**Kick-off: tethered crawler for crawl spaces, pipes and ducts**

Building inspectors and pipe contractors want to see under floors and along ducts without sending a person in. We will build them a small tethered tracked inspection robot with a pan-and-tilt camera, plus a portable operator's console with a screen. Plan for 60 sets a year.

**Getting in and moving**
- Pass a 180 mm square opening with the head at any angle; no more than 450 mm long.
- At least 12 mm clear under the hull.
- At least 0.35 m/s on a level floor. Climb a 15° ramp with the whole tether out and a 2.27 kg payload on top.
- Run for 2 hours of mixed driving and looking.

**Seeing**
- Work in complete darkness.
- Turn the view at least 170° to each side and 60° up.

**Handling**
- Robot and console together under 5 kg, so one person can carry the set.
- Crews haul a snagged robot out by its tether: allow 150 N. Dropping off a step puts 250 N upward under the nose.
- Expect dust and dripping water, but no immersion.
- Boards and wiring must be reachable with hand tools, without disturbing the tracks.

**What it must mate with**
- The tether is a 30.5 m eight-core network cable with RJ45 plugs.
- The robot runs on the slide-on tool batteries that crews already own: 10.8 V, 2 Ah, 64 x 74 mm in plan, on a slide 42 mm wide with a 36 mm neck.

**Who builds it**

We are a small mobile-robot workshop with sheet-metal and machining equipment. We will not make injection-mould tools for this volume, and one fitter assembles each set by hand.

---

**What the hole and the ramp ask for**

The opening fixes width and height, and the ramp fixes the motors. I allow 2.27 kg for the robot. With the payload that is 4.54 kg, or 44.5 N. On 15° the slope takes 11.5 N and rolling at a tenth of the weight takes 4.3 N. The cable weighs 10.5 N at 35 g/m, and the haul cord tied along it 3 N at 10 g/m; if all of both lies on the ramp, with a friction of 0.5, they pull back with 10 N. The tracks must pull 26 N together.

Two loads come from the brief: 150 N on the tether and 250 N under the nose. I add a 20 N sideways knock at the lens, because the head will brush against joists.

**Two motors that don't fit side by side**

A 32 mm planetary gearmotor reaches 79 mm in from the wall, terminals included. Two on one axle need 158 mm, and the tub is 100 mm wide inside. Widening it would take the robot from 164 mm to about 222 mm, too wide for the opening. So the motors lie across diagonally opposite corners: the right track is driven at the front, the left at the rear.

The sprocket's pitch radius is 34.15 mm. The ramp therefore needs 26 / 2 x 0.03415 = 0.44 N m from each motor, which is rated at 0.55 N m. At 120 rpm, 12 holes of 17.88 mm pitch pass twice a second: 0.43 m/s.

**Tracks that keep their pitch**

Plain rubber would stretch out of step with the teeth. Two polyester tapes, 8 x 0.5 mm, are moulded in on the pitch line, one on each side of the drive holes. The natural rubber is compression moulded, with 5° of draft on the ribs. The 29 holes are punched afterwards, so the mould needs no pins.

Sprockets and idlers are routed from 6.4 mm polyethylene plate and share one 12-tooth outline. Each idler turns on a bronze bushing over a fixed 1/4-20 bolt. The bolt slides 7.5 mm each way in a slot, and two serrated nuts clamp it to the wall. The slot is 21.6 mm long and the nuts' flanges cover only 15.1 mm, so the fitter presses butyl putty into the rest once the track is tight. It stays soft and can be picked out when the track is tightened again.

**Hull and deck**

The tub is 2.5 mm 5052 aluminium, laser cut and folded. A printed nylon tub would creep under the axle nuts and let the tracks go slack. The 2 mm deck runs 346 mm from nose to tail.

The battery could go inside, but the two boards fill 104 mm of the 120 mm between the motors, and every change of pack would mean opening the hull. It slides onto a pedestal over the tail instead, where it balances the head.

Nose, tail cover, pedestal and tether hood are PA12, printed from powder. This gives closed cable ways, screw posts and gussets without tooling.

**Head at the front, drive under the deck**

With the head amidships, the deck would hide roughly the first 100 mm of floor beyond the nose. I put the pan axis 67 mm ahead of the front axle, so the lens stands clear of the nose. The price is a front overhang.

A pan servo above the deck would lift the head by the 37 mm that now hangs below. The head's highest point, 160 mm when tilted up about 40°, would become 197 mm. So the servo hangs in a well in the nose, with a 3 mm drain hole.

**Pan and tilt**

A 32-tooth brass gear turns a 48-tooth spindle, module 0.8, at 32 mm centres. The pan range of 380° takes 570° of servo, more than an ordinary hobby servo turns, so it is a five-turn type. Its 2 N m becomes at most 3 N m at the head. The sideways knock on the lens front, 47 mm from the axis with the head tilted down, needs 0.9 N m.

A loose loom would twist through the same 380° in a very short height. A slip ring with eight circuits sits inside the hollow spindle, so no wire twists in a pan.

For tilt, 0.15 kg at 40 mm needs 0.06 N m, against 0.16 N m rated from a mini servo. This servo rides in the cradle with its horn screwed to the yoke, which leaves the yoke's floor free for the loom. The camera snaps into a printed clip between two LED lamps.

**Hauling and landing**

The tether's plugs must carry no pull. A cable grip near each end hooks into an M5 eye bolt, one on the tail cover and one on the console panel. The robot's bolt sits 11.5 mm below the deck's mid-plane, and the cover's tie screws 28.5 mm below it. Of 150 N, the two tie screws take 61 N and the deck screws the rest.

A nose landing acts 55.5 mm ahead of the tub: 250 x 55.5 / 28.5 = 487 N, or 244 N on each M3 tie screw. That is 48 MPa in the steel, and even class 8.8 yields only at 640 MPa. The gusseted nylon lugs round them are the weaker link. A turned acetal skid takes the contact.

**Signals, power and console**

Commands run on one RS-485 pair, video on a second, ground on a third. The motor board has a 7.5 A fuse and limits each motor to 2 A. A toggle on the deck cuts the supply.

The console is a bought watertight case with a 7 inch monitor in the lid and an aluminium panel below. The sticks stand 38 mm high, taller than the space under the closed monitor, so they sit beside its edge with 3.5 mm to spare.

**Assembly and getting back in**

Motors, idlers and tracks go on while the tub is open, because the inner axle nuts are tightened from above. The boards follow. The deck is built up on the bench with head, nose and tail.

The tub's cable notches are open at the top and the five deck leads have service loops. The fitter holds the deck 100 mm up, plugs them in, lowers it and drives eight screws. Service reverses this and leaves the tracks alone.

**Check against the brief**

- **Opening:** met; 164 mm wide, 160 mm at the worst tilt.
- **Length:** met; 391 mm with the head at its furthest reach.
- **Hull clearance:** met; 14.8 mm under the floor screws.
- **Speed:** met on paper at 0.43 m/s; the drop under load is to be tested.
- **Ramp with payload and tether:** met on torque, 0.44 of 0.55 N m with the haul cord on. The skid clears ramps up to 19°. Grip on wet surfaces is to be tested.
- **Run time:** not shown yet. With the two lamps at their full 3 W the robot would draw 11 W, and 21.6 Wh / 11 W = 1.96 h. The controller therefore dims them to 2 W together: 21.6 Wh / 10 W = 2.16 h, at some cost in useful range. Steady climbing shortens it. The 10 W is an estimate without the haul cord's drag, so the two hours must still be timed with the cord on. Before release the draw also has to be added up load by load: above 10.8 W the two hours are missed.
- **Darkness:** two 1.5 W lamps, dimmed to 1 W each, tilt with the camera; useful range is to be tested.
- **View:** met; 190° each way and 70° up.
- **Mass:** met by estimate; 2.27 kg for the robot and a little over 2 kg for the console.
- **150 N haul and 250 N landing:** screws sufficient; the nylon parts, the console panel and the tether with its cord are to be tested. Network cable is usually limited to a pull of 110 N. A low-stretch haul cord, tied along the cable but a little shorter than it is between its grips, and hooked to the same eye bolts, therefore takes the 150 N.
- **Dust and drips:** to be tested. Putty shuts the tub's slots, but its corners stay open as drains. All boards, the bare one under the camera too, therefore get a protective coating.
- **Access:** met; eight screws for the robot's deck, four for the console's panel.
- **Tether and battery:** met; RJ45 sockets at both ends, and the pedestal's slide is 42 mm wide with a 36 mm neck, as given. Its latch and blades must be tried with a crew's own pack.
- **Volume and tooling:** 60 sets need a compression mould for the track but no injection tools.

These weak spots remain:
- The gearbox bearing carries the track's pull with the sprocket's middle 15.8 mm outside the wall. This is open until the maker gives the permitted side load and it is compared with the track's pull and tension; if it is too low, the shaft needs an outer bearing.
- The pan bearings' centres are only 5 mm apart, so the 20 N knock puts about 390 N on each with the head tilted up. Their static rating is about 900 N.
- A frontal push at the lens overcomes the tilt servo above about 13 N with the head level, and above 8.5 N at the worst tilt. The head leads the nose and, grip allowing, the tracks can push with 32 N at the motors' rated torque, so this isn't solved: the head needs a guard in front or the tilt drive a slipping clutch, and neither is in the model yet.
- The pan servo's well, 18 mm above the floor and just ahead of the tracks, stops the robot at higher steps.
- The tether crosses the deck behind its socket, so the payload has to leave it a path.

design.py (build123d, millimetres) builds the pieces and their assembly, and ends with product, the parts list, where each made piece names the folder of its shop programs. Its other words: bodies: what moves as one, the first standing still; joins: how the copies of a body hold; joints: a tree, each at 0 in the pose drawn; after: joints that move first; holds_by: the pair that keeps a setting, or hand, or load; stops: copies that meet at the end of a range; couples: gears, screws, belts and cables; rolls: how it runs on the floor; cables: drawn only; order: each copy with the way it comes from, and how far; show: about six seconds of the product at work; along: threaded on before the wire is fixed; in_place: wound, tied or threaded where it sits; carries: the load of its use; yearly: how many are made in a year; spec: the ratings, loads, sizes and flows of such a product; drives: what moves each axis; tools: tool points with their payload. Part 1 of 4:

FILE: design.py
"""Tethered tracked inspection robot with a pan-tilt camera, and its operator's console. The nose points to -y."""
import math

from build123d import *


# ---- Running gear
AXLE_Y, AXLE_Z = 76, 38  # half the wheelbase; axle height
TEETH, ROOT_R, TIP_R, WHEEL_T = 12, 32.5, 36.3, 6.4
TOOTH_BASE, TOOTH_TIP = 4.2, 0.8
TOOTH_FILLET = 1.6  # radius at the teeth's roots
TRACK_W, TRACK_T, TRACK_HOLE, TRACK_PITCHES = 27, 2.8, 8, 29
TRACK_PITCH = 4 * AXLE_Y / (TRACK_PITCHES - TEETH)
CORD_R = TEETH * TRACK_PITCH / (2 * math.pi)  # the cords lie on the pitch line, so holes and teeth keep step under load
CORD_W, CORD_T = 8, 0.5  # a woven tape on each side of the holes, out to the edge
CORD_X = (TRACK_W - CORD_W) / 2
RIB_T, RIB_BOW, RIB_RUN_OUT, RIB_INSET, RIB_DRAFT = 3.8, 5, 2, 0.4, 5
UNC4, UNC4_PITCH, UNC4_CLEAR, UNC4_HEAD, UNC4_SINK = 2.85, 0.635, 3.1, 5.4, 82  # 4-40 UNC
UNC14, UNC14_PITCH = 6.35, 1.27  # 1/4-20 UNC
HUB_D, HUB_T, HUB_BOSS_D, HUB_BOSS_H, HUB_PCD = 22, 6.4, 9.5, 3.2, 16  # behind the sprocket
SET_SCREW, SET_SCREW_PITCH = 4, 0.7  # M4
SPROCKET_BORE = 9.5
HUB_PILOT_D, HUB_PILOT_H = SPROCKET_BORE - 0.05, 1.5  # centres the sprocket
HOLDER_D, HOLDER_T, HOLDER_PCD, PRESS_NUT_D, PRESS_NUT_H = 32, 5, 20, 5, 3  # behind the idler
BUSHING_D, BUSHING_FLANGE, BUSHING_FLANGE_T, BUSHING_L = 9.5, 12.7, 1.6, 11.1  # 1/4 x 3/8 x 1/2 inch
THRUST_T, END_PLAY, FLANGE_NUT_H, BOLT_AF = 1.6, 0.2, 6, 11.1
BOLT_L, BOLT_THREAD = 34.9, 19  # 1-3/8 inch to ASME B18.2.1: the outer nut stays on full thread, and the wheel runs over the plain shank
GEARBOX_D, GEARBOX_L, CAN_D, CAN_L, PILOT_D, PILOT_H, MOTOR_PCD = 32, 33, 30, 42, 20, 3, 26  # face of a 32 mm gear motor
SHAFT_D, SHAFT_FLAT, SHAFT_L = 6, 5.5, 20
PILOT_HOLE, MOTOR_SCREW_HOLE = PILOT_D + 0.2, 3.2
EDGE, LEAD_IN = 0.3, 0.5  # chamfers in metal and in plastics
BUSHING_PRESS = 0.1  # the bushing is so much larger than its reamed seat

# ---- Tub and deck
TUB_X, TUB_Y, TUB_Z, TUB_H, TUB_T = 52.5, 98.5, 16.5, 42.5, 2.5  # half width, half length, underside, height, sheet
TUB_GAP, TUB_RELIEF = 0.3, 1.5  # open corners
SLOT_W, SLOT_TRAVEL = 6.6, 7.5  # tension slot
POST_X, POST_Y = 40, 56  # hexagon standoffs
M3, M3_PITCH = 3, 0.5
M3_CLEAR, CLINCH_HOLE, INSERT_D, INSERT_L, TAPPING_PILOT = 3.4, 4.2, 4, 4, 2.3
WAY_X, WAY_Z, WAY_D, SPOUT_WALL, SPOUT_PLAY = 34, 50, 10, 1.5, 0.4  # cable ways, open at the top: the harness lifts out with the deck
WAY_NOTCH = WAY_D + 2 * (SPOUT_WALL + SPOUT_PLAY)
CHUTE, CHUTE_R = (16, 11.5), 1  # lined ways through the deck; they pass a 3-way JST VH plug (11.8 x 10.5) and a 5-way XH plug (14.8 x 5.7)
WINDOW, WINDOW_Y, WINDOW_R = (31, 16), 110.5, 3  # ahead of the pedestal: the tether drops through it and trails under the tail
TIE_X, TIE_Z, LUG_X, LUG_Z, LUG_T, GUSSET_T, GUSSET_L = 38.5, 31.5, (31, 46), 27, 4, 2.5, 14  # nose and tail cover are screwed to the tub's end walls
SHEET_T = 2
DECK_Z = TUB_Z + TUB_H
DECK_TOP = DECK_Z + SHEET_T
NOSE_Y, NOSE_X, NOSE_CORNER_Y = -165, 28, -139
TAIL_Y, TAIL_X, TAIL_CORNER_Y = 181, 33, 168
NOSE_H, NOSE_WALL, NOSE_FLOOR, NOSE_GAP = 22, 2.5, 2, 0.8
NOSE_SCREWS = [(s * x, y) for x, y in ((46, -106), (46, -131), (28, -154)) for s in (-1, 1)]
SUMP_X, SUMP_Y, SUMP_Z = (-33, 24), -124, 18  # well for the pan servo
BULKHEADS = ((-TUB_X, -40.5), (25, TUB_X))  # the nose's rear wall, on both sides of the servo
SUMP_BACK, SILL_H = 1.8, 10  # a thin wall behind the servo shuts the well, and bears on the tub between the bulkheads
DRAIN_D, DRAIN_X = 3, 16  # in the well's floor, beside the servo: lets out what drips through the deck
COVER_X, COVER_L, COVER_STRAIGHT, COVER_END_X, COVER_END_T, COVER_SCREW_SINK = 46, 52.5, 16, 14, 5, 3  # over the battery leads, under the tail
SKID_Y, SKID_D, SKID_H, SKID_TIP_R = -154, 20, 12, 5
SKID_THREAD, SUNK_HEAD = 7, 6.72  # M3, countersunk to ISO 10642
SWITCH_AT = (36, -26)
HOOD_W, HOOD_L, HOOD_H, HOOD_FLAT, HOOD_TOE, HOOD_WALL, HOOD_Y = 36, 50, 26, 23, 13, 2, -18
HOOD_SCREWS = [(-13, -14), (13, -14)]
SOCKET_D, SOCKET_Z, SOCKET_IN, SOCKET_OUT, SOCKET_NUT = 18, 12.5, 20, 19, 22  # bulkhead socket for an RJ45 plug, with a moulded-in lead
TETHER_HOLE_Y = HOOD_Y - 32  # the lead's way through the deck
M5, M5_PITCH, M5_CLEAR = 5, 0.8, 5.5
ANCHOR_Z, ANCHOR_EYE, ANCHOR_WIRE, ANCHOR_COLLAR, ANCHOR_SHANK = 48.5, 10, 4, (11, 2), 15  # eye bolt for the snap hook of the tether's cable grip

# ---- Battery and pedestal
PEDESTAL_Y, PEDESTAL_W, PEDESTAL_H, PEDESTAL_WALL, PEDESTAL_FLOOR, PEDESTAL_SCREW = 149, 58, 25, 2.5, 4, 23
RAIL_NECK, RAIL_W, RAIL_LIP, RAIL_DEEP, RAIL_PLAY = 36, 42, 3, 9, 0.3  # slide of a 12 V tool pack
RAIL_LEAD_IN = 2
BLOCK_W, BLOCK_L, BLOCK_H, BLOCK_Y, BLOCK_SCREW = 34, 12, 8.5, -17, 13
BLADE_X, BLADE_L = (-7, 0, 7), 11  # plus, thermistor, minus
PACK_W, PACK_L, PACK_Y, PACK_SEAM, PACK_H = 64, 74, 3, 14, 27
PACK_SCREW_X, PACK_WELL, PACK_LABEL, PACK_KEY_X = 14.5, 7, (42, 44), -9  # the four screws of its shell, the field for its label, and its keying notch
HOOK_Y, HOOK_L, HOOK_H, HOOK_PLAY = 22, 4, 1.5, 0.4
LEAD_HOLE_Y = PEDESTAL_Y + BLOCK_Y

# ---- Pan stage
PAN_Y, PAN_RANGE = -143, 190
MODULE, PAN_TEETH, SERVO_TEETH, BACKLASH = 0.8, 48, 32, 0.08  # numbers of teeth
GEAR_Z, GEAR_T = 63.3, 5
GEAR_CENTRES = MODULE * (PAN_TEETH + SERVO_TEETH) / 2
SERVO_Y = PAN_Y + GEAR_CENTRES
BEARING_BORE, BEARING_D, BEARING_W = 12, 21, 5  # 6801
BASE_D, BASE_H, BASE_LIP_D, BASE_PCD, BASE_EDGE, PAN_HOLE = 36, 12, 19, 29, 0.4, 18.5
SPINDLE_SEAT, BASE_SEAT = BEARING_BORE + 0.01, BEARING_D - 0.01  # k6 and M7; lip, deck, shoulder and circlip shut the rings in
SPINDLE_BORE, SPINDLE_SHOULDER, SPINDLE_SHOULDER_H, SPINDLE_NECK, SPINDLE_END = 8.5, 14.5, 0.5, 17, 12.3
RING_D, RING_L, RING_Z, RING_PLAY = 12.5, 16, 61, 0.1  # slip ring capsule, rotor down; its body is bonded into the spindle
ROTOR_D, ROTOR_L, ROTOR_FLATS, ROTOR_PLAY = 5, 5, 3.8, 0.2  # its stub has two flats
LINER_D, LINER_BORE, LINER_H, LINER_MOUTH, LINER_FLANGE_T = 7.5, 4, 13, 2, 2  # it stands still inside the spindle and holds the rotor
LINER_PILOT, LINER_PILOT_H, LINER_RECESS, LINER_RECESS_H = BASE_LIP_D - 0.4, 0.5, 14, 0.8
LINER_TIE_X, LINER_LUG = 23, (8, 10)
LINER_SCREWS = 2  # in the lower ends of the pan base's tapped holes
CLIP_GROOVE, CLIP_GROOVE_W = 11.5, 1.1  # DIN 471 12 x 1
SPINDLE_HUB, SPINDLE_PILOT, SPINDLE_PILOT_H, YOKE_PCD = 31, 16, 2, 24
SPLINE_D, SPLINE_ROOT, SPLINE_TEETH, SPLINE_L, SPLINE_PLAY = 5.9, 5.4, 25, 3.5, 0.02  # 25 tooth servo spline
GEAR_HUB_D, GEAR_HUB_H, GEAR_RECESS = 12, 0.9, 10
MOUNT_T, MOUNT_X, MOUNT_WALL, MOUNT_BAR, MOUNT_HORN, MOUNT_R = 6, -39.5, 3.5, 1.9, 7, 1.6  # sets the gears' centre distance
MOUNT_SEAT_PLAY, MOUNT_SERVO_PLAY, MOUNT_END_PLAY, MOUNT_EDGE = 0.06, 0.1, 1.4, 0.4  # on the pan base; across and along the servo's case
# case length, width, over the ears, ear thickness, hole pitch along and across, hole, top, bottom, axis from the end, collar height
PAN_SERVO = dict(long=40.4, wide=20, ears=54.5, ear=2.5, pitch=49.5, across=10, hole=4.4, up=10, down=26.7, axis=10.1, collar=1.6)
TILT_SERVO = dict(long=32.4, wide=16.8, ears=44.4, ear=2.3, pitch=39, across=0, hole=2.5, up=9, down=22, axis=8.2, collar=1.5)
SERVO_Z = DECK_Z - MOUNT_T - PAN_SERVO["ear"]

# ---- Head
YOKE_Z, YOKE_X, YOKE_Y, YOKE_H, YOKE_T, YOKE_CHAMFER = 72, 30, 31, 47, 3, 11
TILT_Z, TILT_UP, TILT_DOWN = 97, 70, 10
HORN_D, HORN_T, HORN_H, HORN_SCREW_R, HORN_HOLE = 20, 2.5, 4.7, 7, 6.5
TILT_SERVO_X = YOKE_X - YOKE_T - HORN_H - 0.3 - TILT_SERVO["collar"] - TILT_SERVO["up"]
CRADLE_X, CRADLE_UP, CRADLE_T, CRADLE_FRONT, CRADLE_REAR, CRADLE_TAIL_X = 25.5, 17.5, 2.5, -41, 17, 18
ARM_R, ARM_T, HANGER_L, HANGER_W = 6.5, 6, 8, 6
PIVOT_D, PIVOT_L, PIVOT_BUSH_D, PIVOT_FLANGES, PIVOT_FLANGE_T = 4, 6, 5.2, (7, 5.8), 0.6  # clip bearing for a 3 mm wall
PIVOT_DRILL = PIVOT_BUSH_D + 0.05  # its seat is printed to the bearing's size, and drilled out within H13
LAMP_X, LAMP_UP, LAMP_Y, LAMP_D, LAMP_L, LAMP_STEM, LAMP_STEM_L = 25.5, 28, -31.8, 14, 13, 8, 9
EYE_T = 4  # behind the lamps
CAMERA_W, CAMERA_L, CAMERA_H, CAMERA_Y, CAMERA_SEAT, LENS_D, LENS_L = 38, 50, 21, -4, 6.5, 23, 12
HOLD_L, HOLD_H, HOLD_WALL, HOLD_Y, HOLD_PLAY = 36, 14.5, 1.4, -1, 0.1
HOLD_FLARE, HOLD_SLIT, HOLD_RELIEF = 1.5, 1, 1.5
BARB, BARB_L, BARB_Z = 0.8, 22, 12
BARB_PLAY = 0.25  # over the floor of the camera's grooves, so that the barbs drop in
USB_W, USB_H, USB_DEEP, USB_BODY, USB_DROP = 7.5, 3, 4, (10, 8, 14), 10.5  # right-angle micro USB plug
FOOT_BOLT_X, FOOT_BOLT_Y, HOLD_SCREWS = 12, -36.5, ((0, -11), (0, 0))
LAMP_NOTCH_Y, LAMP_NOTCH = -17.5, (3.5, 4)  # for the lamps' leads
KEY_HOLE_D, KEY_HOLE_X = 4.5, 16  # panned over them, it lets a key reach the front nose screws
LOOM_D = 3.4  # over its braided sleeve
LOOM_TIE_UP, LOOM_TIE_SLOPE = 9.5, 10  # where it is tied to the cradle's arm, above the tilt axis, and the angle at which it falls to the rear there
STRAP_TIE, STRAP_TIE_HEAD, STRAP_TIE_BRIDGE, STRAP_TIE_PLAY = (2.5, 1), (5, 4.7, 3.6), 5, 0.5  # a 2.5 mm cable tie, and the bridge that it goes round
CABLE_CLIP_Y = 25
CABLE_CLIP_D, CABLE_CLIP_WALL, CABLE_CLIP_REACH, CABLE_CLIP_PAD = LOOM_D - 0.2, 0.9, 12, (6, 1.5)  # it squeezes the sleeve

# ---- Circuit boards: size, place of the middle, and the plugs that cables end on
BOARD_T, BOARD_R, BOARD_POST, BOARD_INSET = 1.6, 2, 8, 4
XH_PITCH, VH_PITCH = 2.5, 3.96  # JST XH and XA headers; VH headers
MOTOR_BOARD, MOTOR_BOARD_AT = (72, 44), (0, 30)
MOTOR_PLUGS = {"battery": (-29, 4), "switch": (29, -4), "left": (-11, 17), "right": (11, 17), "link": (-2, -17)}
CONTROL_BOARD, CONTROL_BOARD_AT = (70, 56), (-9, -24)
CONTROL_PLUGS = {"link": (9, 23), "tether": (11, -23.5), "pan": (31, 12), "head": (31, -6)}
HEAD_BOARD, HEAD_BOARD_AT = (32, 46), (-3, -6)  # upside down under the cradle; its sockets face the front and the rear
HEAD_HOLES = [(HEAD_BOARD_AT[0] - x, y - HEAD_BOARD_AT[1]) for x, y in HOLD_SCREWS]
HEAD_PLUGS = {"loom": (4.8, 17.4), "camera": (-10.8, 19.2), "right lamp": (10.5, -19.2), "tilt": (0, -17.4), "left lamp": (-10.5, -19.2)}
CONSOLE_BOARD, CONSOLE_BOARD_AT = (90, 60), (-35, -16)
CONSOLE_PLUGS = {"right stick": (-22, 25), "left stick": (22, 25), "monitor": (0, 25), "tether": (40, 4), "pack": (-40, 0), "power": (-30, -25), "charge": (-20, -25),
                 "charging": (-10, -25), "lamps": (0, -25), "record": (10, -25), "robot low": (20, -25), "console low": (30, -25)}

# ---- Console
CONSOLE_AT, CONSOLE_TURN = (262, 9, 0), -57
CASE_W, CASE_L, CASE_R, CASE_WALL = 235, 181, 15, 3.5  # inside
RIM_W, RIM_L, RIM_H, RIM_Z, LID_DEEP, FOOT_H = 260, 198, 12, 85, 30, 3
HINGE_Y, HINGE_Z, HINGE_R, LID_OPEN = 106, 86, 4.5, 90
HANDLE_RIBS, LATCH_RIBS, CASE_RIB_T = (48, 61), (65, 92), 4
HANDLE_AT, HANDLE_DROP = (0, -106, 66), 47
LATCH_X, LATCH_Y, LATCH_Z, LATCH_W, LATCH_L, LATCH_BACK = 78.5, -104, 16, 21, 39, 40
KEEPER_T, LATCH_ARM_W = 5, 14  # the ledge that a latch hooks under
VALVE_Z, VALVE_D = 49, 29
PANEL_W, PANEL_L, PANEL_POST_L = 232, 178, 55  # standoffs on the case's floor
PANEL_Z = FOOT_H + CASE_WALL + PANEL_POST_L
PANEL_SCREWS = [(s * x, y) for x, y in ((49, 63), (103.5, -77.5)) for s in (-1, 1)]  # the front pair
MONITOR_W, MONITOR_H, MONITOR_T, MONITOR_Y, VESA, MONITOR_SPACER = 199, 135, 24, -21.5, 75, 5  # VESA 75 at the back
SCREEN_W, SCREEN_H, SCREEN_UP = 167, 95, 6.5  # glass of a 7 inch panel
STICK_X, STICK_Y, BEZEL_D, BEZEL_H, STICK_BODY, STICK_PCD, STICK_H, STICK_SWING = 84, 55, 50, 5, 36, 44, 38, 25
MONITOR_LEAD, MONITOR_LEAD_D, MONITOR_MIC = (58, 77), 6, (91, -11)
RELIEF_HOLE, RELIEF_FLATS, RELIEF_HEAD, RELIEF_HEAD_T, RELIEF_TAIL = 12, 10.8, 15, 6.4, 9.6  # split bushing for that lead; the bare hole passes its 3-way XH plug (9.8 x 5.7)
LED_BUSH, LED_BUSH_L, LED_BODY, LED_BODY_L = 6, 5.5, 8, 10  # fitted from behind the panel, lead and plug and all
CONSOLE_SOCKET, CONSOLE_ANCHOR, CHARGE_SOCKET = (-96, -58), (-74, -77), (-48, -77)
CONSOLE_SWITCHES = {"power": (-24, -77), "lamps": (-3, -77), "record": (18, -77)}
CONSOLE_LEDS = {"charging": (-48, -61), "console low": (-24, -61), "robot low": (-3, -61)}
CELLS_AT, CELLS, STRAP_W, PAD_T, PAD_SQUEEZE = (60, -42), (56, 70, 19), 24, 3, 1
STRAP_HALF, STRAP_H = CELLS[0] / 2 + 2, CELLS[2] + PAD_T - PAD_SQUEEZE  # inside
STRAP_SCREW_X, STRAP_END = STRAP_HALF + 11, STRAP_HALF + 16

FROM_FLOOR = (Align.CENTER, Align.CENTER, Align.MIN)
FROM_TOP = (Align.CENTER, Align.CENTER, Align.MAX)


def ring_of(pcd, count=4, start=45):
    return [(pcd / 2 * math.cos(a), pcd / 2 * math.sin(a)) for a in (math.radians(start + 360 * k / count) for k in range(count))]


def corners_of(x, y, at=(0, 0)):
    return [(at[0] + i * x, at[1] + j * y) for i in (-1, 1) for j in (-1, 1)]


def board_holes(size, at=(0, 0)):
    return corners_of(size[0] / 2 - BOARD_INSET, size[1] / 2 - BOARD_INSET, at)


def servo_middle(servo):
    return servo["axis"] - servo["long"] / 2


def servo_holes(servo):
    rows = sorted({-servo["across"] / 2, servo["across"] / 2})
    return [(servo_middle(servo) + s * servo["pitch"] / 2, y) for s in (-1, 1) for y in rows]


def spline_points(play=0.0):
    """The 25 tooth spline of a standard servo."""
    step = math.pi / SPLINE_TEETH
    radii = (SPLINE_D / 2 + play, SPLINE_ROOT / 2 + play)
    return [(radii[k % 2] * math.cos(k * step), radii[k % 2] * math.sin(k * step)) for k in range(2 * SPLINE_TEETH)]


def gear_outline(teeth):
    """Involute teeth of 20 degrees, the first on +x."""
    pitch = MODULE * teeth / 2
    base, tip, root = pitch * math.cos(math.radians(20)), pitch + MODULE, pitch - 1.25 * MODULE
    involute = lambda r: math.tan(a := math.acos(min(base / r, 1))) - a
    half = lambda r: (math.pi * MODULE / 2 - BACKLASH) / (2 * pitch) + involute(pitch) - involute(r)
    at = lambda r, a: (r * math.cos(a), r * math.sin(a))
    with BuildSketch() as gear:
        with BuildLine():
            for k in range(teeth):
                mid, step = 2 * math.pi * k / teeth, 2 * math.pi / teeth
                ThreePointArc(*[at(r, mid - half(r)) for r in (root, pitch, tip)])
                ThreePointArc(at(tip, mid - half(tip)), at(tip, mid), at(tip, mid + half(tip)))
                ThreePointArc(*[at(r, mid + half(r)) for r in (tip, pitch, root)])
                ThreePointArc(at(root, mid + half(root)), at(root, mid + step / 2), at(root, mid + step - half(root)))
        make_face()
    return gear.sketch


def wheel_outline():
    """Sprockets and idlers share their twelve pointed teeth."""
    foot = math.sqrt(ROOT_R**2 - (TOOTH_BASE / 2) ** 2)
    with BuildSketch() as wheel:
        Circle(ROOT_R)
        with PolarLocations(0, TEETH):
            Polygon((foot, -TOOTH_BASE / 2), (TIP_R, -TOOTH_TIP / 2), (TIP_R, TOOTH_TIP / 2), (foot, TOOTH_BASE / 2), align=None)
        fillet([v for v in wheel.vertices() if abs(math.hypot(v.X, v.Y) - ROOT_R) < 0.01], TOOTH_FILLET)
    return wheel.sketch


def nose_plan(rear):
    return [(-TUB_X, rear), (-TUB_X, NOSE_CORNER_Y), (-NOSE_X, NOSE_Y), (NOSE_X, NOSE_Y), (TUB_X, NOSE_CORNER_Y), (TUB_X, rear)]


def two_flats(d, flats):
    with BuildSketch(mode=Mode.PRIVATE) as plan:
        Circle(d / 2)
        Rectangle(2 * d, flats, mode=Mode.INTERSECT)
    return plan.sketch


def chute_plan(more=0.0):
    """The way of a lead and its plug through the deck, so much larger all round."""
    with BuildSketch(mode=Mode.PRIVATE) as plan:
        RectangleRounded(CHUTE[0] + 2 * more, CHUTE[1] + 2 * more, CHUTE_R + more)
    return plan.sketch


def track_station(k):
    """The track's pitch k, counted from the top of the front wheel: x across, y along the track, z outward from its inner face."""
    half_wheel, half_loop = TEETH / 2, TRACK_PITCHES / 2
    side, k = divmod(k % TRACK_PITCHES, half_loop)
    half = Rot(180 * side, 0, 0)
    if k <= half_wheel:
        return half * Pos(0, -AXLE_Y, 0) * Rot(180 * k / half_wheel, 0, 0) * Pos(0, 0, ROOT_R)
    return half * Pos(0, AXLE_Y * (2 * (k - half_wheel) / (half_loop - half_wheel) - 1), 0) * Rot(180, 0, 0) * Pos(0, 0, ROOT_R)


# ======== Made pieces: chassis and running gear
def make_tub():
    flat_x, flat_y = TUB_X - 2 * TUB_T, TUB_Y - 2 * TUB_T
    axle = AXLE_Z - TUB_Z
    with BuildPart() as tub:
        with BuildSketch():
            Rectangle(2 * flat_x, 2 * (flat_y - TUB_RELIEF))
            Rectangle(2 * (flat_x - TUB_RELIEF), 2 * flat_y)
            with Locations(corners_of(POST_X, POST_Y)):
                Circle(M3_CLEAR / 2, mode=Mode.SUBTRACT)
            with Locations(board_holes(MOTOR_BOARD, MOTOR_BOARD_AT) + board_holes(CONTROL_BOARD, CONTROL_BOARD_AT)):
                Circle(CLINCH_HOLE / 2, mode=Mode.SUBTRACT)
        extrude(amount=TUB_T)
        for plane, flat, along in ((Plane.XZ, flat_x, flat_y), (Plane.YZ, flat_y, flat_x)):
            with BuildSketch(plane):  # bends
                with Locations((-flat, 2 * TUB_T), (flat, 2 * TUB_T)):
                    Circle(2 * TUB_T)
                    Circle(TUB_T, mode=Mode.SUBTRACT)
                Rectangle(2 * flat, 8 * TUB_T, mode=Mode.SUBTRACT)
                Rectangle(4 * flat, 4 * TUB_T, mode=Mode.INTERSECT)
            extrude(amount=along - TUB_RELIEF, both=True)
        for side in (-1, 1):
            with BuildSketch(Plane.YZ.offset(side * (TUB_X - TUB_T / 2))):  # side wall
                with Locations((0, 2 * TUB_T)):
                    Rectangle(2 * (TUB_Y - TUB_T - TUB_GAP), TUB_H - 2 * TUB_T, align=(Align.CENTER, Align.MIN))
                with Locations((side * AXLE_Y, axle)):
                    Circle(PILOT_HOLE / 2, mode=Mode.SUBTRACT)
                    with Locations(ring_of(MOTOR_PCD)):
                        Circle(MOTOR_SCREW_HOLE / 2, mode=Mode.SUBTRACT)
                with Locations((-side * AXLE_Y, axle)):
                    SlotCenterToCenter(2 * SLOT_TRAVEL, SLOT_W, mode=Mode.SUBTRACT)
            extrude(amount=TUB_T / 2, both=True)
            with BuildSketch(Plane.XZ.offset(side * (TUB_Y - TUB_T / 2))):  # end wall
                with Locations((0, 2 * TUB_T)):
                    Rectangle(2 * (TUB_X - TUB_T - TUB_GAP), TUB_H - 2 * TUB_T, align=(Align.CENTER, Align.MIN))
                with Locations((side * WAY_X, WAY_Z - TUB_Z)):
                    Circle(WAY_NOTCH / 2, mode=Mode.SUBTRACT)
                    Rectangle(WAY_NOTCH, WAY_NOTCH, align=(Align.CENTER, Align.MIN), mode=Mode.SUBTRACT)
                with Locations((-TIE_X, TIE_Z - TUB_Z), (TIE_X, TIE_Z - TUB_Z)):
                    Circle(CLINCH_HOLE / 2, mode=Mode.SUBTRACT)
            extrude(amount=TUB_T / 2, both=True)
    return tub.part


def deck_rims(face):
    """The outline, which hands meet, and the window, which the tether runs through."""
    return face.outer_wire(), face.inner_wires().sort_by_distance((0, WINDOW_Y, 0))[0]


def make_deck_blank():
    """The deck as it leaves the laser."""
    with BuildPart() as deck:
        with BuildSketch() as plan:
            Polygon(*nose_plan(TAIL_CORNER_Y), (TAIL_X, TAIL_Y), (-TAIL_X, TAIL_Y), align=None)
            fillet(plan.vertices(), 2)
            with Locations(corners_of(POST_X, POST_Y) + NOSE_SCREWS + corners_of(PEDESTAL_SCREW, PEDESTAL_SCREW, (0, PEDESTAL_Y))):
                Circle(M3_CLEAR / 2, mode=Mode.SUBTRACT)
            with Locations((0, PAN_Y)):
                Circle(PAN_HOLE / 2, mode=Mode.SUBTRACT)
                with Locations(ring_of(BASE_PCD)):
                    Circle(1.6, mode=Mode.SUBTRACT)
            with Locations((0, SERVO_Y)):
                with Locations((servo_middle(PAN_SERVO), 0)):
                    RectangleRounded(PAN_SERVO["long"] + 0.6, PAN_SERVO["wide"] + 0.6, 1, mode=Mode.SUBTRACT)
                with Locations(servo_holes(PAN_SERVO)):
                    Circle(M3_CLEAR / 2, mode=Mode.SUBTRACT)
            with Locations((0, HOOD_Y)):
                with Locations(HOOD_SCREWS):
                    Circle(CLINCH_HOLE / 2, mode=Mode.SUBTRACT)
            with Locations(SWITCH_AT):
                Circle(6.1, mode=Mode.SUBTRACT)  # M12 switch bush
            with Locations((0, LEAD_HOLE_Y), (0, TETHER_HOLE_Y)):
                add(chute_plan(SPOUT_WALL + SPOUT_PLAY), mode=Mode.SUBTRACT)
            with Locations((0, WINDOW_Y)):
                RectangleRounded(*WINDOW, WINDOW_R, mode=Mode.SUBTRACT)
        extrude(amount=SHEET_T)
    return deck.part


def make_deck():
    with BuildPart() as deck:
        add(make_deck_blank())
        chamfer([edge for face in deck.faces().filter_by(Axis.Z) for rim in deck_rims(face) for edge in rim.edges()], EDGE)  # broken edges
    return deck.part


def make_track_cord():
    """An endless tape, moulded into the track"""
    with BuildPart() as cord:
        with BuildSketch(Plane.YZ):
            SlotCenterToCenter(2 * AXLE_Y, 2 * CORD_R + CORD_T)
            SlotCenterToCenter(2 * AXLE_Y, 2 * CORD_R - CORD_T, mode=Mode.SUBTRACT)
        extrude(amount=CORD_W / 2, both=True)
    return cord.part


def make_track_moulding():
    """The track as it leaves the mould, before its holes are punched."""
    band, crest, end = ROOT_R + TRACK_T, AXLE_Z - ROOT_R, TRACK_W / 2 - RIB_INSET
    with BuildPart() as rib:
        with BuildSketch():
            with BuildLine():
                edge = TRACK_W / 2 + 1
                lead = ThreePointArc((-edge, RIB_BOW - RIB_T / 2), (0, -RIB_T / 2), (edge, RIB_BOW - RIB_T / 2))
                trail = ThreePointArc((-edge, RIB_BOW + RIB_T / 2), (0, RIB_T / 2), (edge, RIB_BOW + RIB_T / 2))
                Line(lead @ 0, trail @ 0)
                Line(lead @ 1, trail @ 1)
            make_face()
        extrude(amount=crest, taper=RIB_DRAFT)
        with BuildSketch(Plane.XZ) as crown:  # the ribs run out toward both edges
            with Locations((0, crest)):
                Rectangle(2 * end, crest - TRACK_T / 2, align=(Align.CENTER, Align.MAX))
            chamfer(crown.vertices().group_by(Axis.Y)[-1], RIB_RUN_OUT)
        extrude(amount=2 * RIB_BOW, both=True, mode=Mode.INTERSECT)
    with BuildPart() as track:
        with BuildSketch(Plane.YZ):
            SlotCenterToCenter(2 * AXLE_Y, 2 * band)
            SlotCenterToCenter(2 * AXLE_Y, 2 * ROOT_R, mode=Mode.SUBTRACT)
        extrude(amount=TRACK_W / 2, both=True)
        with Locations([track_station(k + 0.5) for k in range(TRACK_PITCHES)]):
            add(rib.part)
        with Locations((-CORD_X, 0), (CORD_X, 0)):
            add(make_track_cord(), mode=Mode.SUBTRACT)
    return track.part


def make_track():
    with BuildPart() as track:
        add(make_track_moulding())
        with Locations([track_station(k) for k in range(TRACK_PITCHES)]):
            Cylinder(TRACK_HOLE / 2, 2 * TRACK_T + 1, mode=Mode.SUBTRACT)
    return track.part


def make_drive_sprocket():
    outline = wheel_outline()
    with BuildPart() as sprocket:
        extrude(outline, amount=WHEEL_T)
        Hole(SPROCKET_BORE / 2)
        with Locations(ring_of(HUB_PCD)):
            Hole(UNC4_CLEAR / 2)
    return sprocket.part


def make_idler_wheel():
    outline = wheel_outline()
    with BuildPart() as wheel:
        extrude(outline, amount=WHEEL_T)
        with Locations((0, 0, WHEEL_T)):
            CounterSinkHole(BUSHING_D / 2, BUSHING_D / 2 + LEAD_IN, counter_sink_angle=UNC4_SINK)
        with Locations([(x, y, WHEEL_T) for x, y in ring_of(HOLDER_PCD)]):
            CounterSinkHole(UNC4_CLEAR / 2, UNC4_HEAD / 2, counter_sink_angle=UNC4_SINK)
    return wheel.part


def make_bushing_holder():
    """z = 0 lies on the wheel; the nuts are pressed into the other face."""
    with BuildPart() as holder:
        Cylinder(HOLDER_D / 2, HOLDER_T, align=FROM_FLOOR)
        Hole(BUSHING_D / 2)
        with Locations([(x, y, HOLDER_T) for x, y in ring_of(HOLDER_PCD)]):
            CounterBoreHole(UNC4_CLEAR / 2, PRESS_NUT_D / 2, PRESS_NUT_H)
    return holder.part


def make_drive_hub():
    """z = 0 lies on the sprocket; the boss points to the motor."""
    with BuildPart() as hub:
        Cylinder(HUB_D / 2, HUB_T, align=FROM_FLOOR)
        Cylinder(HUB_BOSS_D / 2, HUB_T + HUB_BOSS_H, align=FROM_FLOOR)
        Cylinder(HUB_PILOT_D / 2, HUB_PILOT_H, align=FROM_TOP)
        Hole(SHAFT_D / 2)
        ends = hub.edges().filter_by(GeomType.CIRCLE).group_by(Axis.Z)
        chamfer([*ends[-1], ends[0].sort_by(SortBy.RADIUS)[-1]], EDGE)
        with Locations(ring_of(HUB_PCD)):
            Hole(UNC4 / 2)
        with BuildSketch(Plane.YZ):
            with Locations((0, HUB_T / 2)):
                Circle(SET_SCREW / 2)
        extrude(amount=HUB_D, mode=Mode.SUBTRACT)
    return hub.part


def cable_way(d, start, end):
    """A round-bottomed channel from y = start to end, up to the deck; the origin is as for tub_tie."""
    with BuildPart() as channel:
        with BuildSketch(Plane.XZ.offset(-start)):
            with Locations((-WAY_X, WAY_Z - DECK_Z)):
                Circle(d / 2)
                Rectangle(d, DECK_Z - WAY_Z, align=(Align.CENTER, Align.MIN))
        extrude(amount=start - end)
    return channel.part


def tub_tie():
    """Two gusseted lugs that are screwed to an end wall of the tub, and the spout that lines its notch
    The origin lies on the wall's outer face, under the deck, and +y points away from the tub."""
    floor, low = NOSE_WALL / 2 - NOSE_H, LUG_Z - DECK_Z
    with BuildPart() as tie:
        with BuildSketch(Plane.YZ.offset(LUG_X[0])):
            Polygon((0, floor), (0, low + LEAD_IN), (LEAD_IN, low), (LUG_T, low), (LUG_T, floor), align=None)
        extrude(amount=LUG_X[1] - LUG_X[0])
        with BuildSketch(Plane.YZ.offset(LUG_X[0]), Plane.YZ.offset(LUG_X[1] - GUSSET_T)):
            Polygon((LUG_T, floor), (LUG_T, low), (LUG_T + GUSSET_L, floor), align=None)
        extrude(amount=GUSSET_T)
        with BuildSketch(Plane.XZ):
            with Locations((TIE_X, TIE_Z - DECK_Z)):
                Circle(M3_CLEAR / 2)
        extrude(amount=-LUG_T, mode=Mode.SUBTRACT)
        mirror(about=Plane.YZ)
        add(cable_way(WAY_D + 2 * SPOUT_WALL, -TUB_T - 1, LUG_T))
    return tie.part


def make_nose():
    """The origin lies on the pan axis, under the deck."""
    rear, sump_h, floor = -TUB_Y - NOSE_GAP, DECK_Z - SUMP_Z, NOSE_WALL - NOSE_H
    wall = Location((0, -TUB_Y - PAN_Y, 0), (0, 0, 180))
    tie, way_out = tub_tie(), cable_way(WAY_D, -2 * TUB_T, LUG_T)
    with BuildPart() as nose:
        with BuildSketch():
            with Locations((0, -PAN_Y)):
                Polygon(*nose_plan(rear), align=None)
        extrude(amount=-NOSE_H)
        offset(amount=-NOSE_WALL, openings=[nose.faces().sort_by(Axis.Z)[-1], nose.faces().sort_by(Axis.Y)[-1]], kind=Kind.INTERSECTION)
        with Locations((sum(SUMP_X) / 2, rear - PAN_Y, -NOSE_H)):
            hang = (Align.CENTER, Align.MAX, Align.MAX)
            Box(SUMP_X[1] - SUMP_X[0], rear - SUMP_Y, sump_h - NOSE_H, align=hang)
            with Locations((0, 0, NOSE_WALL)):
                Box(SUMP_X[1] - SUMP_X[0] - 2 * NOSE_FLOOR, rear - SUMP_Y - NOSE_FLOOR, sump_h - NOSE_H + NOSE_WALL - NOSE_FLOOR, align=hang, mode=Mode.SUBTRACT)
        for x0, x1 in BULKHEADS:
            with Locations((x0, -TUB_Y - PAN_Y)):
                Box(x1 - x0, LUG_T, NOSE_H, align=(Align.MIN, Align.MAX, Align.MAX))
        for (x0, x1), z, high in ((SUMP_X, -sump_h, sump_h - NOSE_H), ((BULKHEADS[0][1], BULKHEADS[1][0]), -NOSE_H, SILL_H)):
            with Locations((x0, -TUB_Y - PAN_Y, z)):
                Box(x1 - x0, SUMP_BACK, high, align=(Align.MIN, Align.MAX, Align.MIN))
        with Locations((DRAIN_X, SERVO_Y - PAN_Y, NOSE_FLOOR - sump_h)):
            Hole(DRAIN_D / 2, NOSE_FLOOR)
        with Locations(wall):
            add(tie)
            add(way_out, mode=Mode.SUBTRACT)
        with Locations([(x, y - PAN_Y) for x, y in NOSE_SCREWS]):
            Cylinder(INSERT_D + 0.5, NOSE_H - 1, align=FROM_TOP)
            Hole(INSERT_D / 2, INSERT_L + 2)
        with Locations((0, SKID_Y - PAN_Y, floor)):
            CounterSinkHole(1.6, SUNK_HEAD / 2, NOSE_WALL, counter_sink_angle=90)
    return nose.part


def make_tail_cover():
    """It shuts the battery leads in, props the tail and carries the tether's anchor
    The origin lies on the tub's rear wall, under the deck."""
    left = [(COVER_X, 0), (COVER_X, COVER_STRAIGHT), (COVER_END_X, COVER_L)]
    tie, way_out = tub_tie(), cable_way(WAY_D, -2 * TUB_T, LUG_T)
    with BuildPart() as cover:
        with BuildSketch() as plan:
            Polygon(*left, *[(-x, y) for x, y in reversed(left)], align=None)
        extrude(amount=-NOSE_H)
        with BuildSketch():
            add(plan.sketch)
            offset(amount=-NOSE_FLOOR, kind=Kind.INTERSECTION)
            with Locations((0, LUG_T)):
                Rectangle(2 * COVER_X, COVER_L - COVER_END_T - LUG_T, align=(Align.CENTER, Align.MIN), mode=Mode.INTERSECT)
            with Locations(cover_screws()):
                Circle(INSERT_D + 0.5, mode=Mode.SUBTRACT)
            with Locations((0, WINDOW_Y - TUB_Y)):
                RectangleRounded(WINDOW[0] + 2 * NOSE_FLOOR, WINDOW[1] + 2 * NOSE_FLOOR, WINDOW_R + NOSE_FLOOR, mode=Mode.SUBTRACT)
        extrude(amount=NOSE_FLOOR - NOSE_H, mode=Mode.SUBTRACT)
        with BuildSketch():  # walled shaft under the deck's window
            with Locations((0, WINDOW_Y - TUB_Y)):
                RectangleRounded(*WINDOW, WINDOW_R)
        extrude(amount=-NOSE_H, mode=Mode.SUBTRACT)
        add(tie)
        add(way_out, mode=Mode.SUBTRACT)
        with Locations([Location((x, y, -NOSE_H), (180, 0, 0)) for x, y in cover_screws()]):
            CounterBoreHole(M3_CLEAR / 2, 3.1, COVER_SCREW_SINK)
        with BuildSketch(Plane.XZ.offset(-COVER_L)):
            with Locations((0, ANCHOR_Z - DECK_Z)):
                Circle(M5_CLEAR / 2)
        extrude(amount=COVER_END_T, mode=Mode.SUBTRACT)
    return cover.part


def cover_screws():
    """They go on through the deck into the pedestal's front inserts."""
    return [(s * PEDESTAL_SCREW, PEDESTAL_Y - PEDESTAL_SCREW - TUB_Y) for s in (-1, 1)]


def skid_flank():
    """Radius and height at which the skid's cone runs into its round tip."""
    centre = SKID_H - SKID_TIP_R
    lean = math.pi - math.atan2(SKID_D / 2, centre) - math.acos(SKID_TIP_R / math.hypot(SKID_D / 2, centre))
    return SKID_TIP_R * math.sin(lean), centre + SKID_TIP_R * math.cos(lean)


def make_skid():
    """z = 0 lies on the nose, and the round tip points along +z."""
    touch = skid_flank()
    with BuildPart() as skid:
        with BuildSketch(Plane.XZ):
            with BuildLine():
                Polyline((0, SKID_H), (0, 0), (SKID_D / 2, 0), touch)
                RadiusArc(touch, (0, SKID_H), -SKID_TIP_R)
            make_face()
        revolve(axis=Axis.Z)
        Hole(M3 / 2, SKID_THREAD)
    return skid.part


def make_tether_hood():
    """The origin is the middle of the rear lower edge."""
    lead = TETHER_HOLE_Y - HOOD_Y
    with BuildPart() as hood:
        with BuildSketch(Plane.YZ):
            Polygon((0, 0), (0, HOOD_H), (-HOOD_FLAT, HOOD_H), (-HOOD_L, HOOD_TOE), (-HOOD_L, 0), align=None)
        extrude(amount=HOOD_W / 2, both=True)
        offset(amount=-HOOD_WALL, openings=hood.faces().sort_by(Axis.Z)[0], kind=Kind.INTERSECTION)
        with Locations(HOOD_SCREWS):
            Cylinder(3.5, HOOD_H - 1, align=FROM_FLOOR)
            Hole(M3_CLEAR / 2)
        with BuildSketch(Plane.XZ):
            with Locations((0, SOCKET_Z)):
                Circle(SOCKET_D / 2 + 0.2)
        extrude(amount=HOOD_WALL, mode=Mode.SUBTRACT)
        with Locations((0, -HOOD_L)):  # a floor under the toe carries the chute
            Box(HOOD_W, HOOD_L + lead + CHUTE[1] / 2 + 2 * SPOUT_WALL, HOOD_WALL, align=(Align.CENTER, Align.MIN, Align.MIN))
        extrude(Pos(0, lead) * chute_plan(SPOUT_WALL), amount=-SHEET_T - 1)
        extrude(Pos(0, lead, HOOD_WALL) * chute_plan(), amount=-HOOD_WALL - SHEET_T - 1, mode=Mode.SUBTRACT)
    return hood.part


def make_pedestal():
    floor = PEDESTAL_H - RAIL_DEEP
    with BuildPart() as pedestal:
        with BuildSketch():
            RectangleRounded(PEDESTAL_W, PEDESTAL_W, 3)
        extrude(amount=PEDESTAL_H)
        chamfer(pedestal.edges().group_by(Axis.Z)[-1], 1)
        with BuildSketch():  # room for the leads
            RectangleRounded(PEDESTAL_W - 2 * PEDESTAL_WALL, PEDESTAL_W - 2 * PEDESTAL_WALL, 1)
            with Locations(corners_of(PEDESTAL_SCREW, PEDESTAL_SCREW)):
                Circle(INSERT_D + 0.5, mode=Mode.SUBTRACT)
            with Locations((-BLOCK_SCREW, BLOCK_Y), (BLOCK_SCREW, BLOCK_Y)):
                Circle(3.5, mode=Mode.SUBTRACT)
        extrude(amount=floor - PEDESTAL_FLOOR, mode=Mode.SUBTRACT)
        with BuildSketch(Plane.XZ.offset(BLOCK_L / 2 + RAIL_PLAY - BLOCK_Y)):  # slide, open to the rear
            with Locations((0, floor)):
                Rectangle(RAIL_NECK, RAIL_DEEP, align=(Align.CENTER, Align.MIN))
                Rectangle(RAIL_W, RAIL_DEEP - RAIL_LIP, align=(Align.CENTER, Align.MIN))
        extrude(amount=-PEDESTAL_W, mode=Mode.SUBTRACT)
        with BuildSketch(Plane.XZ.offset(-PEDESTAL_W / 2)):  # its lead-in
            with Locations((0, floor + (RAIL_DEEP - RAIL_LIP) / 2)):
                Rectangle(RAIL_W + 2, RAIL_DEEP - RAIL_LIP + 2)
        extrude(amount=1.5, taper=45, mode=Mode.SUBTRACT)
        with BuildSketch(Plane.XY.offset(floor)):  # and that of the two lips
            with Locations((-RAIL_NECK / 2, PEDESTAL_W / 2), (RAIL_NECK / 2, PEDESTAL_W / 2)):
                RegularPolygon(RAIL_LEAD_IN, 4)
        extrude(amount=RAIL_DEEP, mode=Mode.SUBTRACT)
        extrude(Pos(0, BLOCK_Y, floor) * chute_plan(SPOUT_WALL), amount=-floor - SHEET_T - 1)  # from the terminal block down through the deck
        extrude(Pos(0, BLOCK_Y, floor) * chute_plan(), amount=-floor - SHEET_T - 1, mode=Mode.SUBTRACT)
        with Locations(corners_of(PEDESTAL_SCREW, PEDESTAL_SCREW)):
            Hole(INSERT_D / 2, INSERT_L + 2)
        with Locations((0, BLOCK_Y, floor)):
            with Locations((-BLOCK_SCREW, 0), (BLOCK_SCREW, 0)):
                Cylinder(TAPPING_PILOT / 2, 8, align=FROM_TOP, mode=Mode.SUBTRACT)
        with Locations((0, HOOK_Y, floor)):
            Box(RAIL_NECK / 2 + 1, HOOK_L + 2 * HOOK_PLAY, HOOK_H + HOOK_PLAY, align=FROM_TOP, mode=Mode.SUBTRACT)  # keep for the pack's latch
    return pedestal.part


# ======== Made pieces: pan and tilt
def make_pan_base():
    """z = 0 lies on the deck, which closes the bearing seat."""
    with BuildPart() as base:
        Cylinder(BASE_D / 2, BASE_H, align=FROM_TOP)
        CounterBoreHole(BASE_LIP_D / 2, BASE_SEAT / 2, 2 * BEARING_W)
        chamfer(base.edges().filter_by(GeomType.CIRCLE).group_by(Axis.Z)[-1], BASE_EDGE)
        with Locations(ring_of(BASE_PCD)):
            Hole(M3 / 2)
    return base.part


def make_pan_spindle():
    """z = 0 is the shoulder that stands on the upper bearing."""
    teeth = gear_outline(PAN_TEETH)
    gear, top = GEAR_Z - DECK_Z, YOKE_Z - DECK_Z
    with BuildPart() as spindle:
        Cylinder(SPINDLE_SEAT / 2, SPINDLE_END, align=FROM_TOP)
        Cylinder(SPINDLE_SHOULDER / 2, SPINDLE_SHOULDER_H, align=FROM_FLOOR)
        with Locations((0, 0, gear)):
            Cylinder(SPINDLE_NECK / 2, gear - SPINDLE_SHOULDER_H, align=FROM_TOP)
        extrude(Plane.XY.offset(gear) * teeth, amount=GEAR_T)
        with Locations((0, 0, top)):
            Cylinder(SPINDLE_HUB / 2, top - gear - GEAR_T, align=FROM_TOP)
            Cylinder(SPINDLE_PILOT / 2, SPINDLE_PILOT_H, align=FROM_FLOOR)
        with BuildSketch(Plane.XY.offset(-2 * BEARING_W)):
            Circle(BEARING_BORE)
            Circle(CLIP_GROOVE / 2, mode=Mode.SUBTRACT)
        extrude(amount=-CLIP_GROOVE_W, mode=Mode.SUBTRACT)
        with Locations((0, 0, top + SPINDLE_PILOT_H)):
            CounterBoreHole(SPINDLE_BORE / 2, (RING_D + RING_PLAY) / 2, YOKE_Z + SPINDLE_PILOT_H - RING_Z)
        ends = spindle.edges().filter_by(GeomType.CIRCLE).group_by(Axis.Z)
        chamfer(ends[0] + ends[-1], EDGE)
        with Locations([(x, y, top) for x, y in ring_of(YOKE_PCD)]):
            Hole(M3 / 2, top - gear)
    return spindle.part


def tie_slots():
    """The way of a cable tie round its bridge
    The loom runs along y through the origin, and the bridge lies to -x of it."""
    (wide, thick), r = STRAP_TIE, LOOM_D / 2
    with BuildPart(mode=Mode.PRIVATE) as slots:
        with BuildSketch(Plane.XZ):
            with Locations((-r, 0)):
                Rectangle(STRAP_TIE_BRIDGE + thick, 2 * (r + thick + STRAP_TIE_PLAY), align=(Align.MAX, Align.CENTER))
                Rectangle(STRAP_TIE_BRIDGE, 2 * r, align=(Align.MAX, Align.CENTER), mode=Mode.SUBTRACT)
        extrude(amount=wide / 2 + STRAP_TIE_PLAY, both=True)
    return slots.part


def liner_tie():
    """The place of the tie under the liner's lug."""
    return Location(Plane((LINER_TIE_X, 0, -LINER_FLANGE_T - LOOM_D / 2), x_dir=(0, 0, -1), z_dir=(0, -1, 0)))


def cradle_tie():
    """The place of the tie on the inner face of the cradle's arm."""
    return Location((ARM_T - CRADLE_X + LOOM_D / 2, 0, LOOM_TIE_UP), (-LOOM_TIE_SLOPE, 0, 0))


def make_spindle_liner():
    """A standing tube inside the spindle: it takes the slip ring's rotor by its flats, with play, and leads its cores down to a lug for their tie
    z = 0 lies under the pan base."""
    socket = ROTOR_D / 2 + ROTOR_PLAY
    with BuildPart() as liner:
        Cylinder(BASE_D / 2, LINER_FLANGE_T, align=FROM_TOP)
        Cylinder(LINER_PILOT / 2, LINER_PILOT_H, align=FROM_FLOOR)
        with Locations((0, 0, -LINER_RECESS_H)):
            Cylinder(LINER_RECESS / 2, LINER_RECESS_H + LINER_PILOT_H, align=FROM_FLOOR, mode=Mode.SUBTRACT)
            Cylinder(LINER_D / 2, LINER_RECESS_H + LINER_H, align=FROM_FLOOR)
        Hole(LINER_BORE / 2)
        fillet(liner.edges().group_by(Axis.Z)[0].sort_by(SortBy.RADIUS)[0], LINER_MOUTH)
        extrude(Pos(0, 0, LINER_H) * two_flats(2 * socket, ROTOR_FLATS + 2 * ROTOR_PLAY), amount=-ROTOR_L, mode=Mode.SUBTRACT)
        with Locations((0, 0, LINER_H)):
            Cone(ROTOR_FLATS / 2, socket + EDGE, socket + EDGE - ROTOR_FLATS / 2, align=FROM_TOP, mode=Mode.SUBTRACT)  # lead-in
        with Locations((LINER_TIE_X, 0, -LINER_FLANGE_T)):
            Box(*LINER_LUG, STRAP_TIE_BRIDGE, align=FROM_FLOOR)
            Box(*LINER_LUG, LINER_FLANGE_T, align=(Align.MAX, Align.CENTER, Align.MIN))
        with Locations(liner_tie()):
            add(tie_slots(), mode=Mode.SUBTRACT)
        with Locations(ring_of(BASE_PCD, LINER_SCREWS)):
            Hole(M3_CLEAR / 2)
    return liner.part

def make_servo_mount():
    """Its fork sits on the pan base and its window holds the servo's case
    z = 0 lies on the deck and the origin on the pan axis; the servo lies toward -y."""
    side, case = BASE_D / 2 + MOUNT_WALL, PAN_SERVO["wide"] / 2
    near, far = case + MOUNT_WALL - GEAR_CENTRES, -GEAR_CENTRES - case - MOUNT_BAR
    with BuildPart() as mount:
        with BuildSketch() as plan:
            Polygon((side, MOUNT_HORN), (-side, MOUNT_HORN), (-side, near), (MOUNT_X, near), (MOUNT_X, far), (side, far), align=None)
            fillet(plan.vertices(), 2)
            Circle((BASE_D + MOUNT_SEAT_PLAY) / 2, mode=Mode.SUBTRACT)
            fillet([v for v in plan.vertices() if abs(v.Y - MOUNT_HORN) < 0.01 and abs(v.X) < BASE_D / 2], 1)
            with Locations((servo_middle(PAN_SERVO), -GEAR_CENTRES)):
                RectangleRounded(PAN_SERVO["long"] + MOUNT_END_PLAY, PAN_SERVO["wide"] + MOUNT_SERVO_PLAY, MOUNT_R, mode=Mode.SUBTRACT)
        extrude(amount=MOUNT_T)
        chamfer(mount.faces().sort_by(Axis.Z)[-1].edges(), MOUNT_EDGE)
        with Locations(mount_holes()):
            Hole(M3_CLEAR / 2)
    return mount.part


def mount_holes():
    return [(x, y - GEAR_CENTRES) for x, y in servo_holes(PAN_SERVO)]


def make_servo_gear():
    """z = 0 stands on the servo's output."""
    teeth = gear_outline(SERVO_TEETH)
    with BuildPart() as gear:
        Cylinder(GEAR_HUB_D / 2, GEAR_HUB_H, align=FROM_FLOOR)
        extrude(Plane.XY.offset(GEAR_HUB_H) * teeth, amount=GEAR_T)
        with Locations((0, 0, SPLINE_L)):
            Cylinder(GEAR_RECESS / 2, GEAR_T, align=FROM_FLOOR, mode=Mode.SUBTRACT)
        with BuildSketch():
            Polygon(*spline_points(SPLINE_PLAY), align=None)
        extrude(amount=SPLINE_L, mode=Mode.SUBTRACT)
    return gear.part


def make_yoke():
    axis, inner = TILT_Z - YOKE_Z, YOKE_X - YOKE_T
    with BuildPart() as yoke:
        with BuildSketch(Plane.YZ) as cheek:
            Rectangle(2 * YOKE_Y, YOKE_H, align=(Align.CENTER, Align.MIN))
            chamfer(cheek.vertices().group_by(Axis.Y)[-1], YOKE_CHAMFER)
        extrude(amount=YOKE_X, both=True)
        with Locations((0, 0, YOKE_T)):
            Box(2 * inner, 2 * YOKE_Y, YOKE_H, align=FROM_FLOOR, mode=Mode.SUBTRACT)
        along = yoke.edges().filter_by(Axis.Y).group_by(Axis.Z)
        fillet(along[0] + along[1], 1.5)
        with BuildSketch(Plane.YZ.offset(-inner)):  # pad for the loom's clip
            with Locations((CABLE_CLIP_Y, axis)):
                Circle(CABLE_CLIP_PAD[0] / 2)
        extrude(amount=CABLE_CLIP_PAD[1])
        with BuildSketch(Plane.YZ.offset(-YOKE_X)):  # right cheek: pivot, slot for a tie, and the clip's screw
            with Locations((0, axis)):
                Circle(PIVOT_BUSH_D / 2)
            with Locations((12, axis + 3)):
                SlotOverall(9, 3, rotation=90)
            with Locations((CABLE_CLIP_Y, axis)):
                Circle(1.4)
        extrude(amount=YOKE_T + CABLE_CLIP_PAD[1], mode=Mode.SUBTRACT)
        with BuildSketch(Plane.YZ.offset(inner)):  # left cheek: the servo's horn
            with Locations((0, axis)):
                Circle(HORN_HOLE / 2)
                with Locations(ring_of(2 * HORN_SCREW_R, start=0)):
                    Circle(1.15)
        extrude(amount=YOKE_T, mode=Mode.SUBTRACT)
        with Locations((KEY_HOLE_X, math.sqrt(math.dist(NOSE_SCREWS[-1], (0, PAN_Y)) ** 2 - KEY_HOLE_X**2))):
            Hole(KEY_HOLE_D / 2, YOKE_T)
        Hole(SPINDLE_PILOT / 2 + 0.15, YOKE_T)
        rims = lambda d: yoke.edges().filter_by(GeomType.CIRCLE).filter_by(lambda edge: abs(2 * edge.radius - d) < 0.01)
        chamfer([*rims(SPINDLE_PILOT + 0.3), rims(PIVOT_BUSH_D).sort_by(Axis.X)[-1]], LEAD_IN)
        with Locations(ring_of(YOKE_PCD)):
            Hole(M3_CLEAR / 2, YOKE_T)
    return yoke.part


def make_cradle():
    """The origin lies on the tilt axis."""
    ears, top, eye = [y for y, _ in servo_holes(TILT_SERVO)], CRADLE_UP + CRADLE_T, LAMP_D / 2
    with BuildPart() as cradle:
        with BuildSketch(Plane.XY.offset(CRADLE_UP)) as plate:
            with Locations((0, CRADLE_FRONT)):
                Rectangle(2 * CRADLE_X, ARM_R - CRADLE_FRONT, align=(Align.CENTER, Align.MIN))
                Rectangle(2 * CRADLE_TAIL_X, CRADLE_REAR - CRADLE_FRONT, align=(Align.CENTER, Align.MIN))
            fillet(plate.vertices().group_by(Axis.Y)[0], 3)
            with Locations((-FOOT_BOLT_X, FOOT_BOLT_Y), (FOOT_BOLT_X, FOOT_BOLT_Y), *HOLD_SCREWS):
                Circle(M3_CLEAR / 2, mode=Mode.SUBTRACT)
            with Locations((-CRADLE_X, LAMP_NOTCH_Y), (CRADLE_X, LAMP_NOTCH_Y)):
                RectangleRounded(2 * LAMP_NOTCH[0], LAMP_NOTCH[1], 1, mode=Mode.SUBTRACT)
        extrude(amount=CRADLE_T)
        with BuildSketch(Plane.YZ.offset(-CRADLE_X)):  # arm for the pivot
            Rectangle(2 * ARM_R, CRADLE_UP, align=(Align.CENTER, Align.MIN))
            Circle(ARM_R)
            Circle(INSERT_D / 2, mode=Mode.SUBTRACT)
        extrude(amount=ARM_T)
        with Locations(cradle_tie()):
            add(tie_slots(), mode=Mode.SUBTRACT)
        with BuildSketch(Plane.YZ.offset(TILT_SERVO_X + TILT_SERVO["ear"])):  # hangers for the servo
            with Locations([(y, 0) for y in ears]):
                with Locations((0, -5)):
                    Rectangle(HANGER_W, top + 5, align=(Align.CENTER, Align.MIN))
                Circle(0.85, mode=Mode.SUBTRACT)
        extrude(amount=HANGER_L)
        with BuildSketch(Plane.XZ.offset(-LAMP_Y)):  # eyes for the lamps
            with Locations((LAMP_X, LAMP_UP)):
                Circle(eye)
            Polygon((LAMP_X - eye, CRADLE_UP), (CRADLE_X, CRADLE_UP), (LAMP_X + eye - 1.5, LAMP_UP - 4), (LAMP_X - eye, LAMP_UP), align=None)
            with Locations((LAMP_X, LAMP_UP)):
                Circle(LAMP_STEM / 2 + 0.15, mode=Mode.SUBTRACT)
            mirror(about=Plane.YZ)
        extrude(amount=-EYE_T)
    return cradle.part


def make_camera_clip():
    """Stiff corner posts hold the camera sideways; between them two springy tongues hold it down, and let go when their flared tops are spread."""
    inner, tip, catch = CAMERA_W / 2 + HOLD_PLAY, CAMERA_W / 2 - BARB, BARB_Z + BARB_PLAY
    outer, top, tongue = inner + HOLD_WALL, HOLD_H + HOLD_FLARE, BARB_L + 2 * HOLD_SLIT
    with BuildPart() as clip:
        with BuildSketch(Plane.XZ):
            Polygon((0, 0), (outer, 0), (outer, HOLD_H - LEAD_IN), (outer + HOLD_FLARE - LEAD_IN, top - 1), (outer + HOLD_FLARE - LEAD_IN, top),
                    (inner + HOLD_FLARE, top), (inner, HOLD_H - LEAD_IN), (inner, CAMERA_SEAT), (0, CAMERA_SEAT), align=None)
            mirror(about=Plane.YZ)
        extrude(amount=HOLD_L / 2, both=True)
        with Locations([(s * (inner - HOLD_RELIEF / 2), 0, HOLD_WALL) for s in (-1, 1)]):
            Box(HOLD_RELIEF, tongue, CAMERA_SEAT, align=FROM_FLOOR, mode=Mode.SUBTRACT)
        with Locations(corners_of(inner + HOLD_WALL + HOLD_FLARE / 2, (tongue - HOLD_SLIT) / 2)):
            with Locations((0, 0, HOLD_WALL)):
                Box(2 * HOLD_WALL + HOLD_FLARE, HOLD_SLIT, top, align=FROM_FLOOR, mode=Mode.SUBTRACT)
        with BuildSketch(Plane.XZ):  # barbs: a lead-in above, square below
            Polygon((inner, HOLD_H - LEAD_IN), (tip, catch + LEAD_IN), (tip, catch), (inner, catch), align=None)
            mirror(about=Plane.YZ)
        extrude(amount=BARB_L / 2, both=True)
        with BuildSketch(Plane.YZ):  # windows in the tongues
            with Locations((-6.5, HOLD_H - 5), (6.5, HOLD_H - 5)):
                Rectangle(4, 3.5)
        extrude(amount=outer, both=True, mode=Mode.SUBTRACT)
        with BuildSketch():  # foot
            with Locations((0, CRADLE_FRONT - HOLD_Y)):
                RectangleRounded(2 * FOOT_BOLT_X + 10, HOLD_Y - CRADLE_FRONT, 3, align=(Align.CENTER, Align.MIN))
            with Locations((-FOOT_BOLT_X, FOOT_BOLT_Y - HOLD_Y), (FOOT_BOLT_X, FOOT_BOLT_Y - HOLD_Y)):
                Circle(M3_CLEAR / 2, mode=Mode.SUBTRACT)
        extrude(amount=HOLD_WALL)
        with Locations([(x, y - HOLD_Y) for x, y in HOLD_SCREWS]):
            Hole(INSERT_D / 2)
    return clip.part


# ======== Made pieces: boards and console
def bare_board(size, holes=None):
    with BuildPart() as board:
        with BuildSketch():
            RectangleRounded(*size, BOARD_R)
            with Locations(holes or board_holes(size)):
                Circle(1.6, mode=Mode.SUBTRACT)
        extrude(amount=BOARD_T)
    return board.part


def make_motor_board():
    return bare_board(MOTOR_BOARD)


def make_control_board():
    return bare_board(CONTROL_BOARD)


def make_head_board():
    return bare_board(HEAD_BOARD, HEAD_HOLES)


def make_console_board():
    return bare_board(CONSOLE_BOARD)


def make_console_panel():
    with BuildPart() as panel:
        with BuildSketch():
            RectangleRounded(PANEL_W, PANEL_L, CASE_R)
            with Locations(PANEL_SCREWS):
                Circle(M3_CLEAR / 2, mode=Mode.SUBTRACT)
            with Locations(*CONSOLE_SWITCHES.values(), *CONSOLE_LEDS.values()):
                Circle(3.1, mode=Mode.SUBTRACT)  # M6 bushes
            with Locations((-STICK_X, STICK_Y), (STICK_X, STICK_Y)):
                Circle(STICK_BODY / 2 + 0.25, mode=Mode.SUBTRACT)
                with Locations(ring_of(STICK_PCD)):
                    Circle(1.45, mode=Mode.SUBTRACT)
            with Locations(board_holes(CONSOLE_BOARD, CONSOLE_BOARD_AT)):
                Circle(CLINCH_HOLE / 2, mode=Mode.SUBTRACT)
            with Locations([(CELLS_AT[0] + s * STRAP_SCREW_X, CELLS_AT[1]) for s in (-1, 1)]):
                Circle(M3_CLEAR / 2, mode=Mode.SUBTRACT)
            with Locations(MONITOR_LEAD):
                add(two_flats(RELIEF_HOLE, RELIEF_FLATS), mode=Mode.SUBTRACT)
            for at, d in ((CONSOLE_SOCKET, SOCKET_D + 0.2), (CHARGE_SOCKET, 12.2), (CONSOLE_ANCHOR, M5_CLEAR)):
                with Locations(at):
                    Circle(d / 2, mode=Mode.SUBTRACT)
        extrude(amount=SHEET_T)
    return panel.part
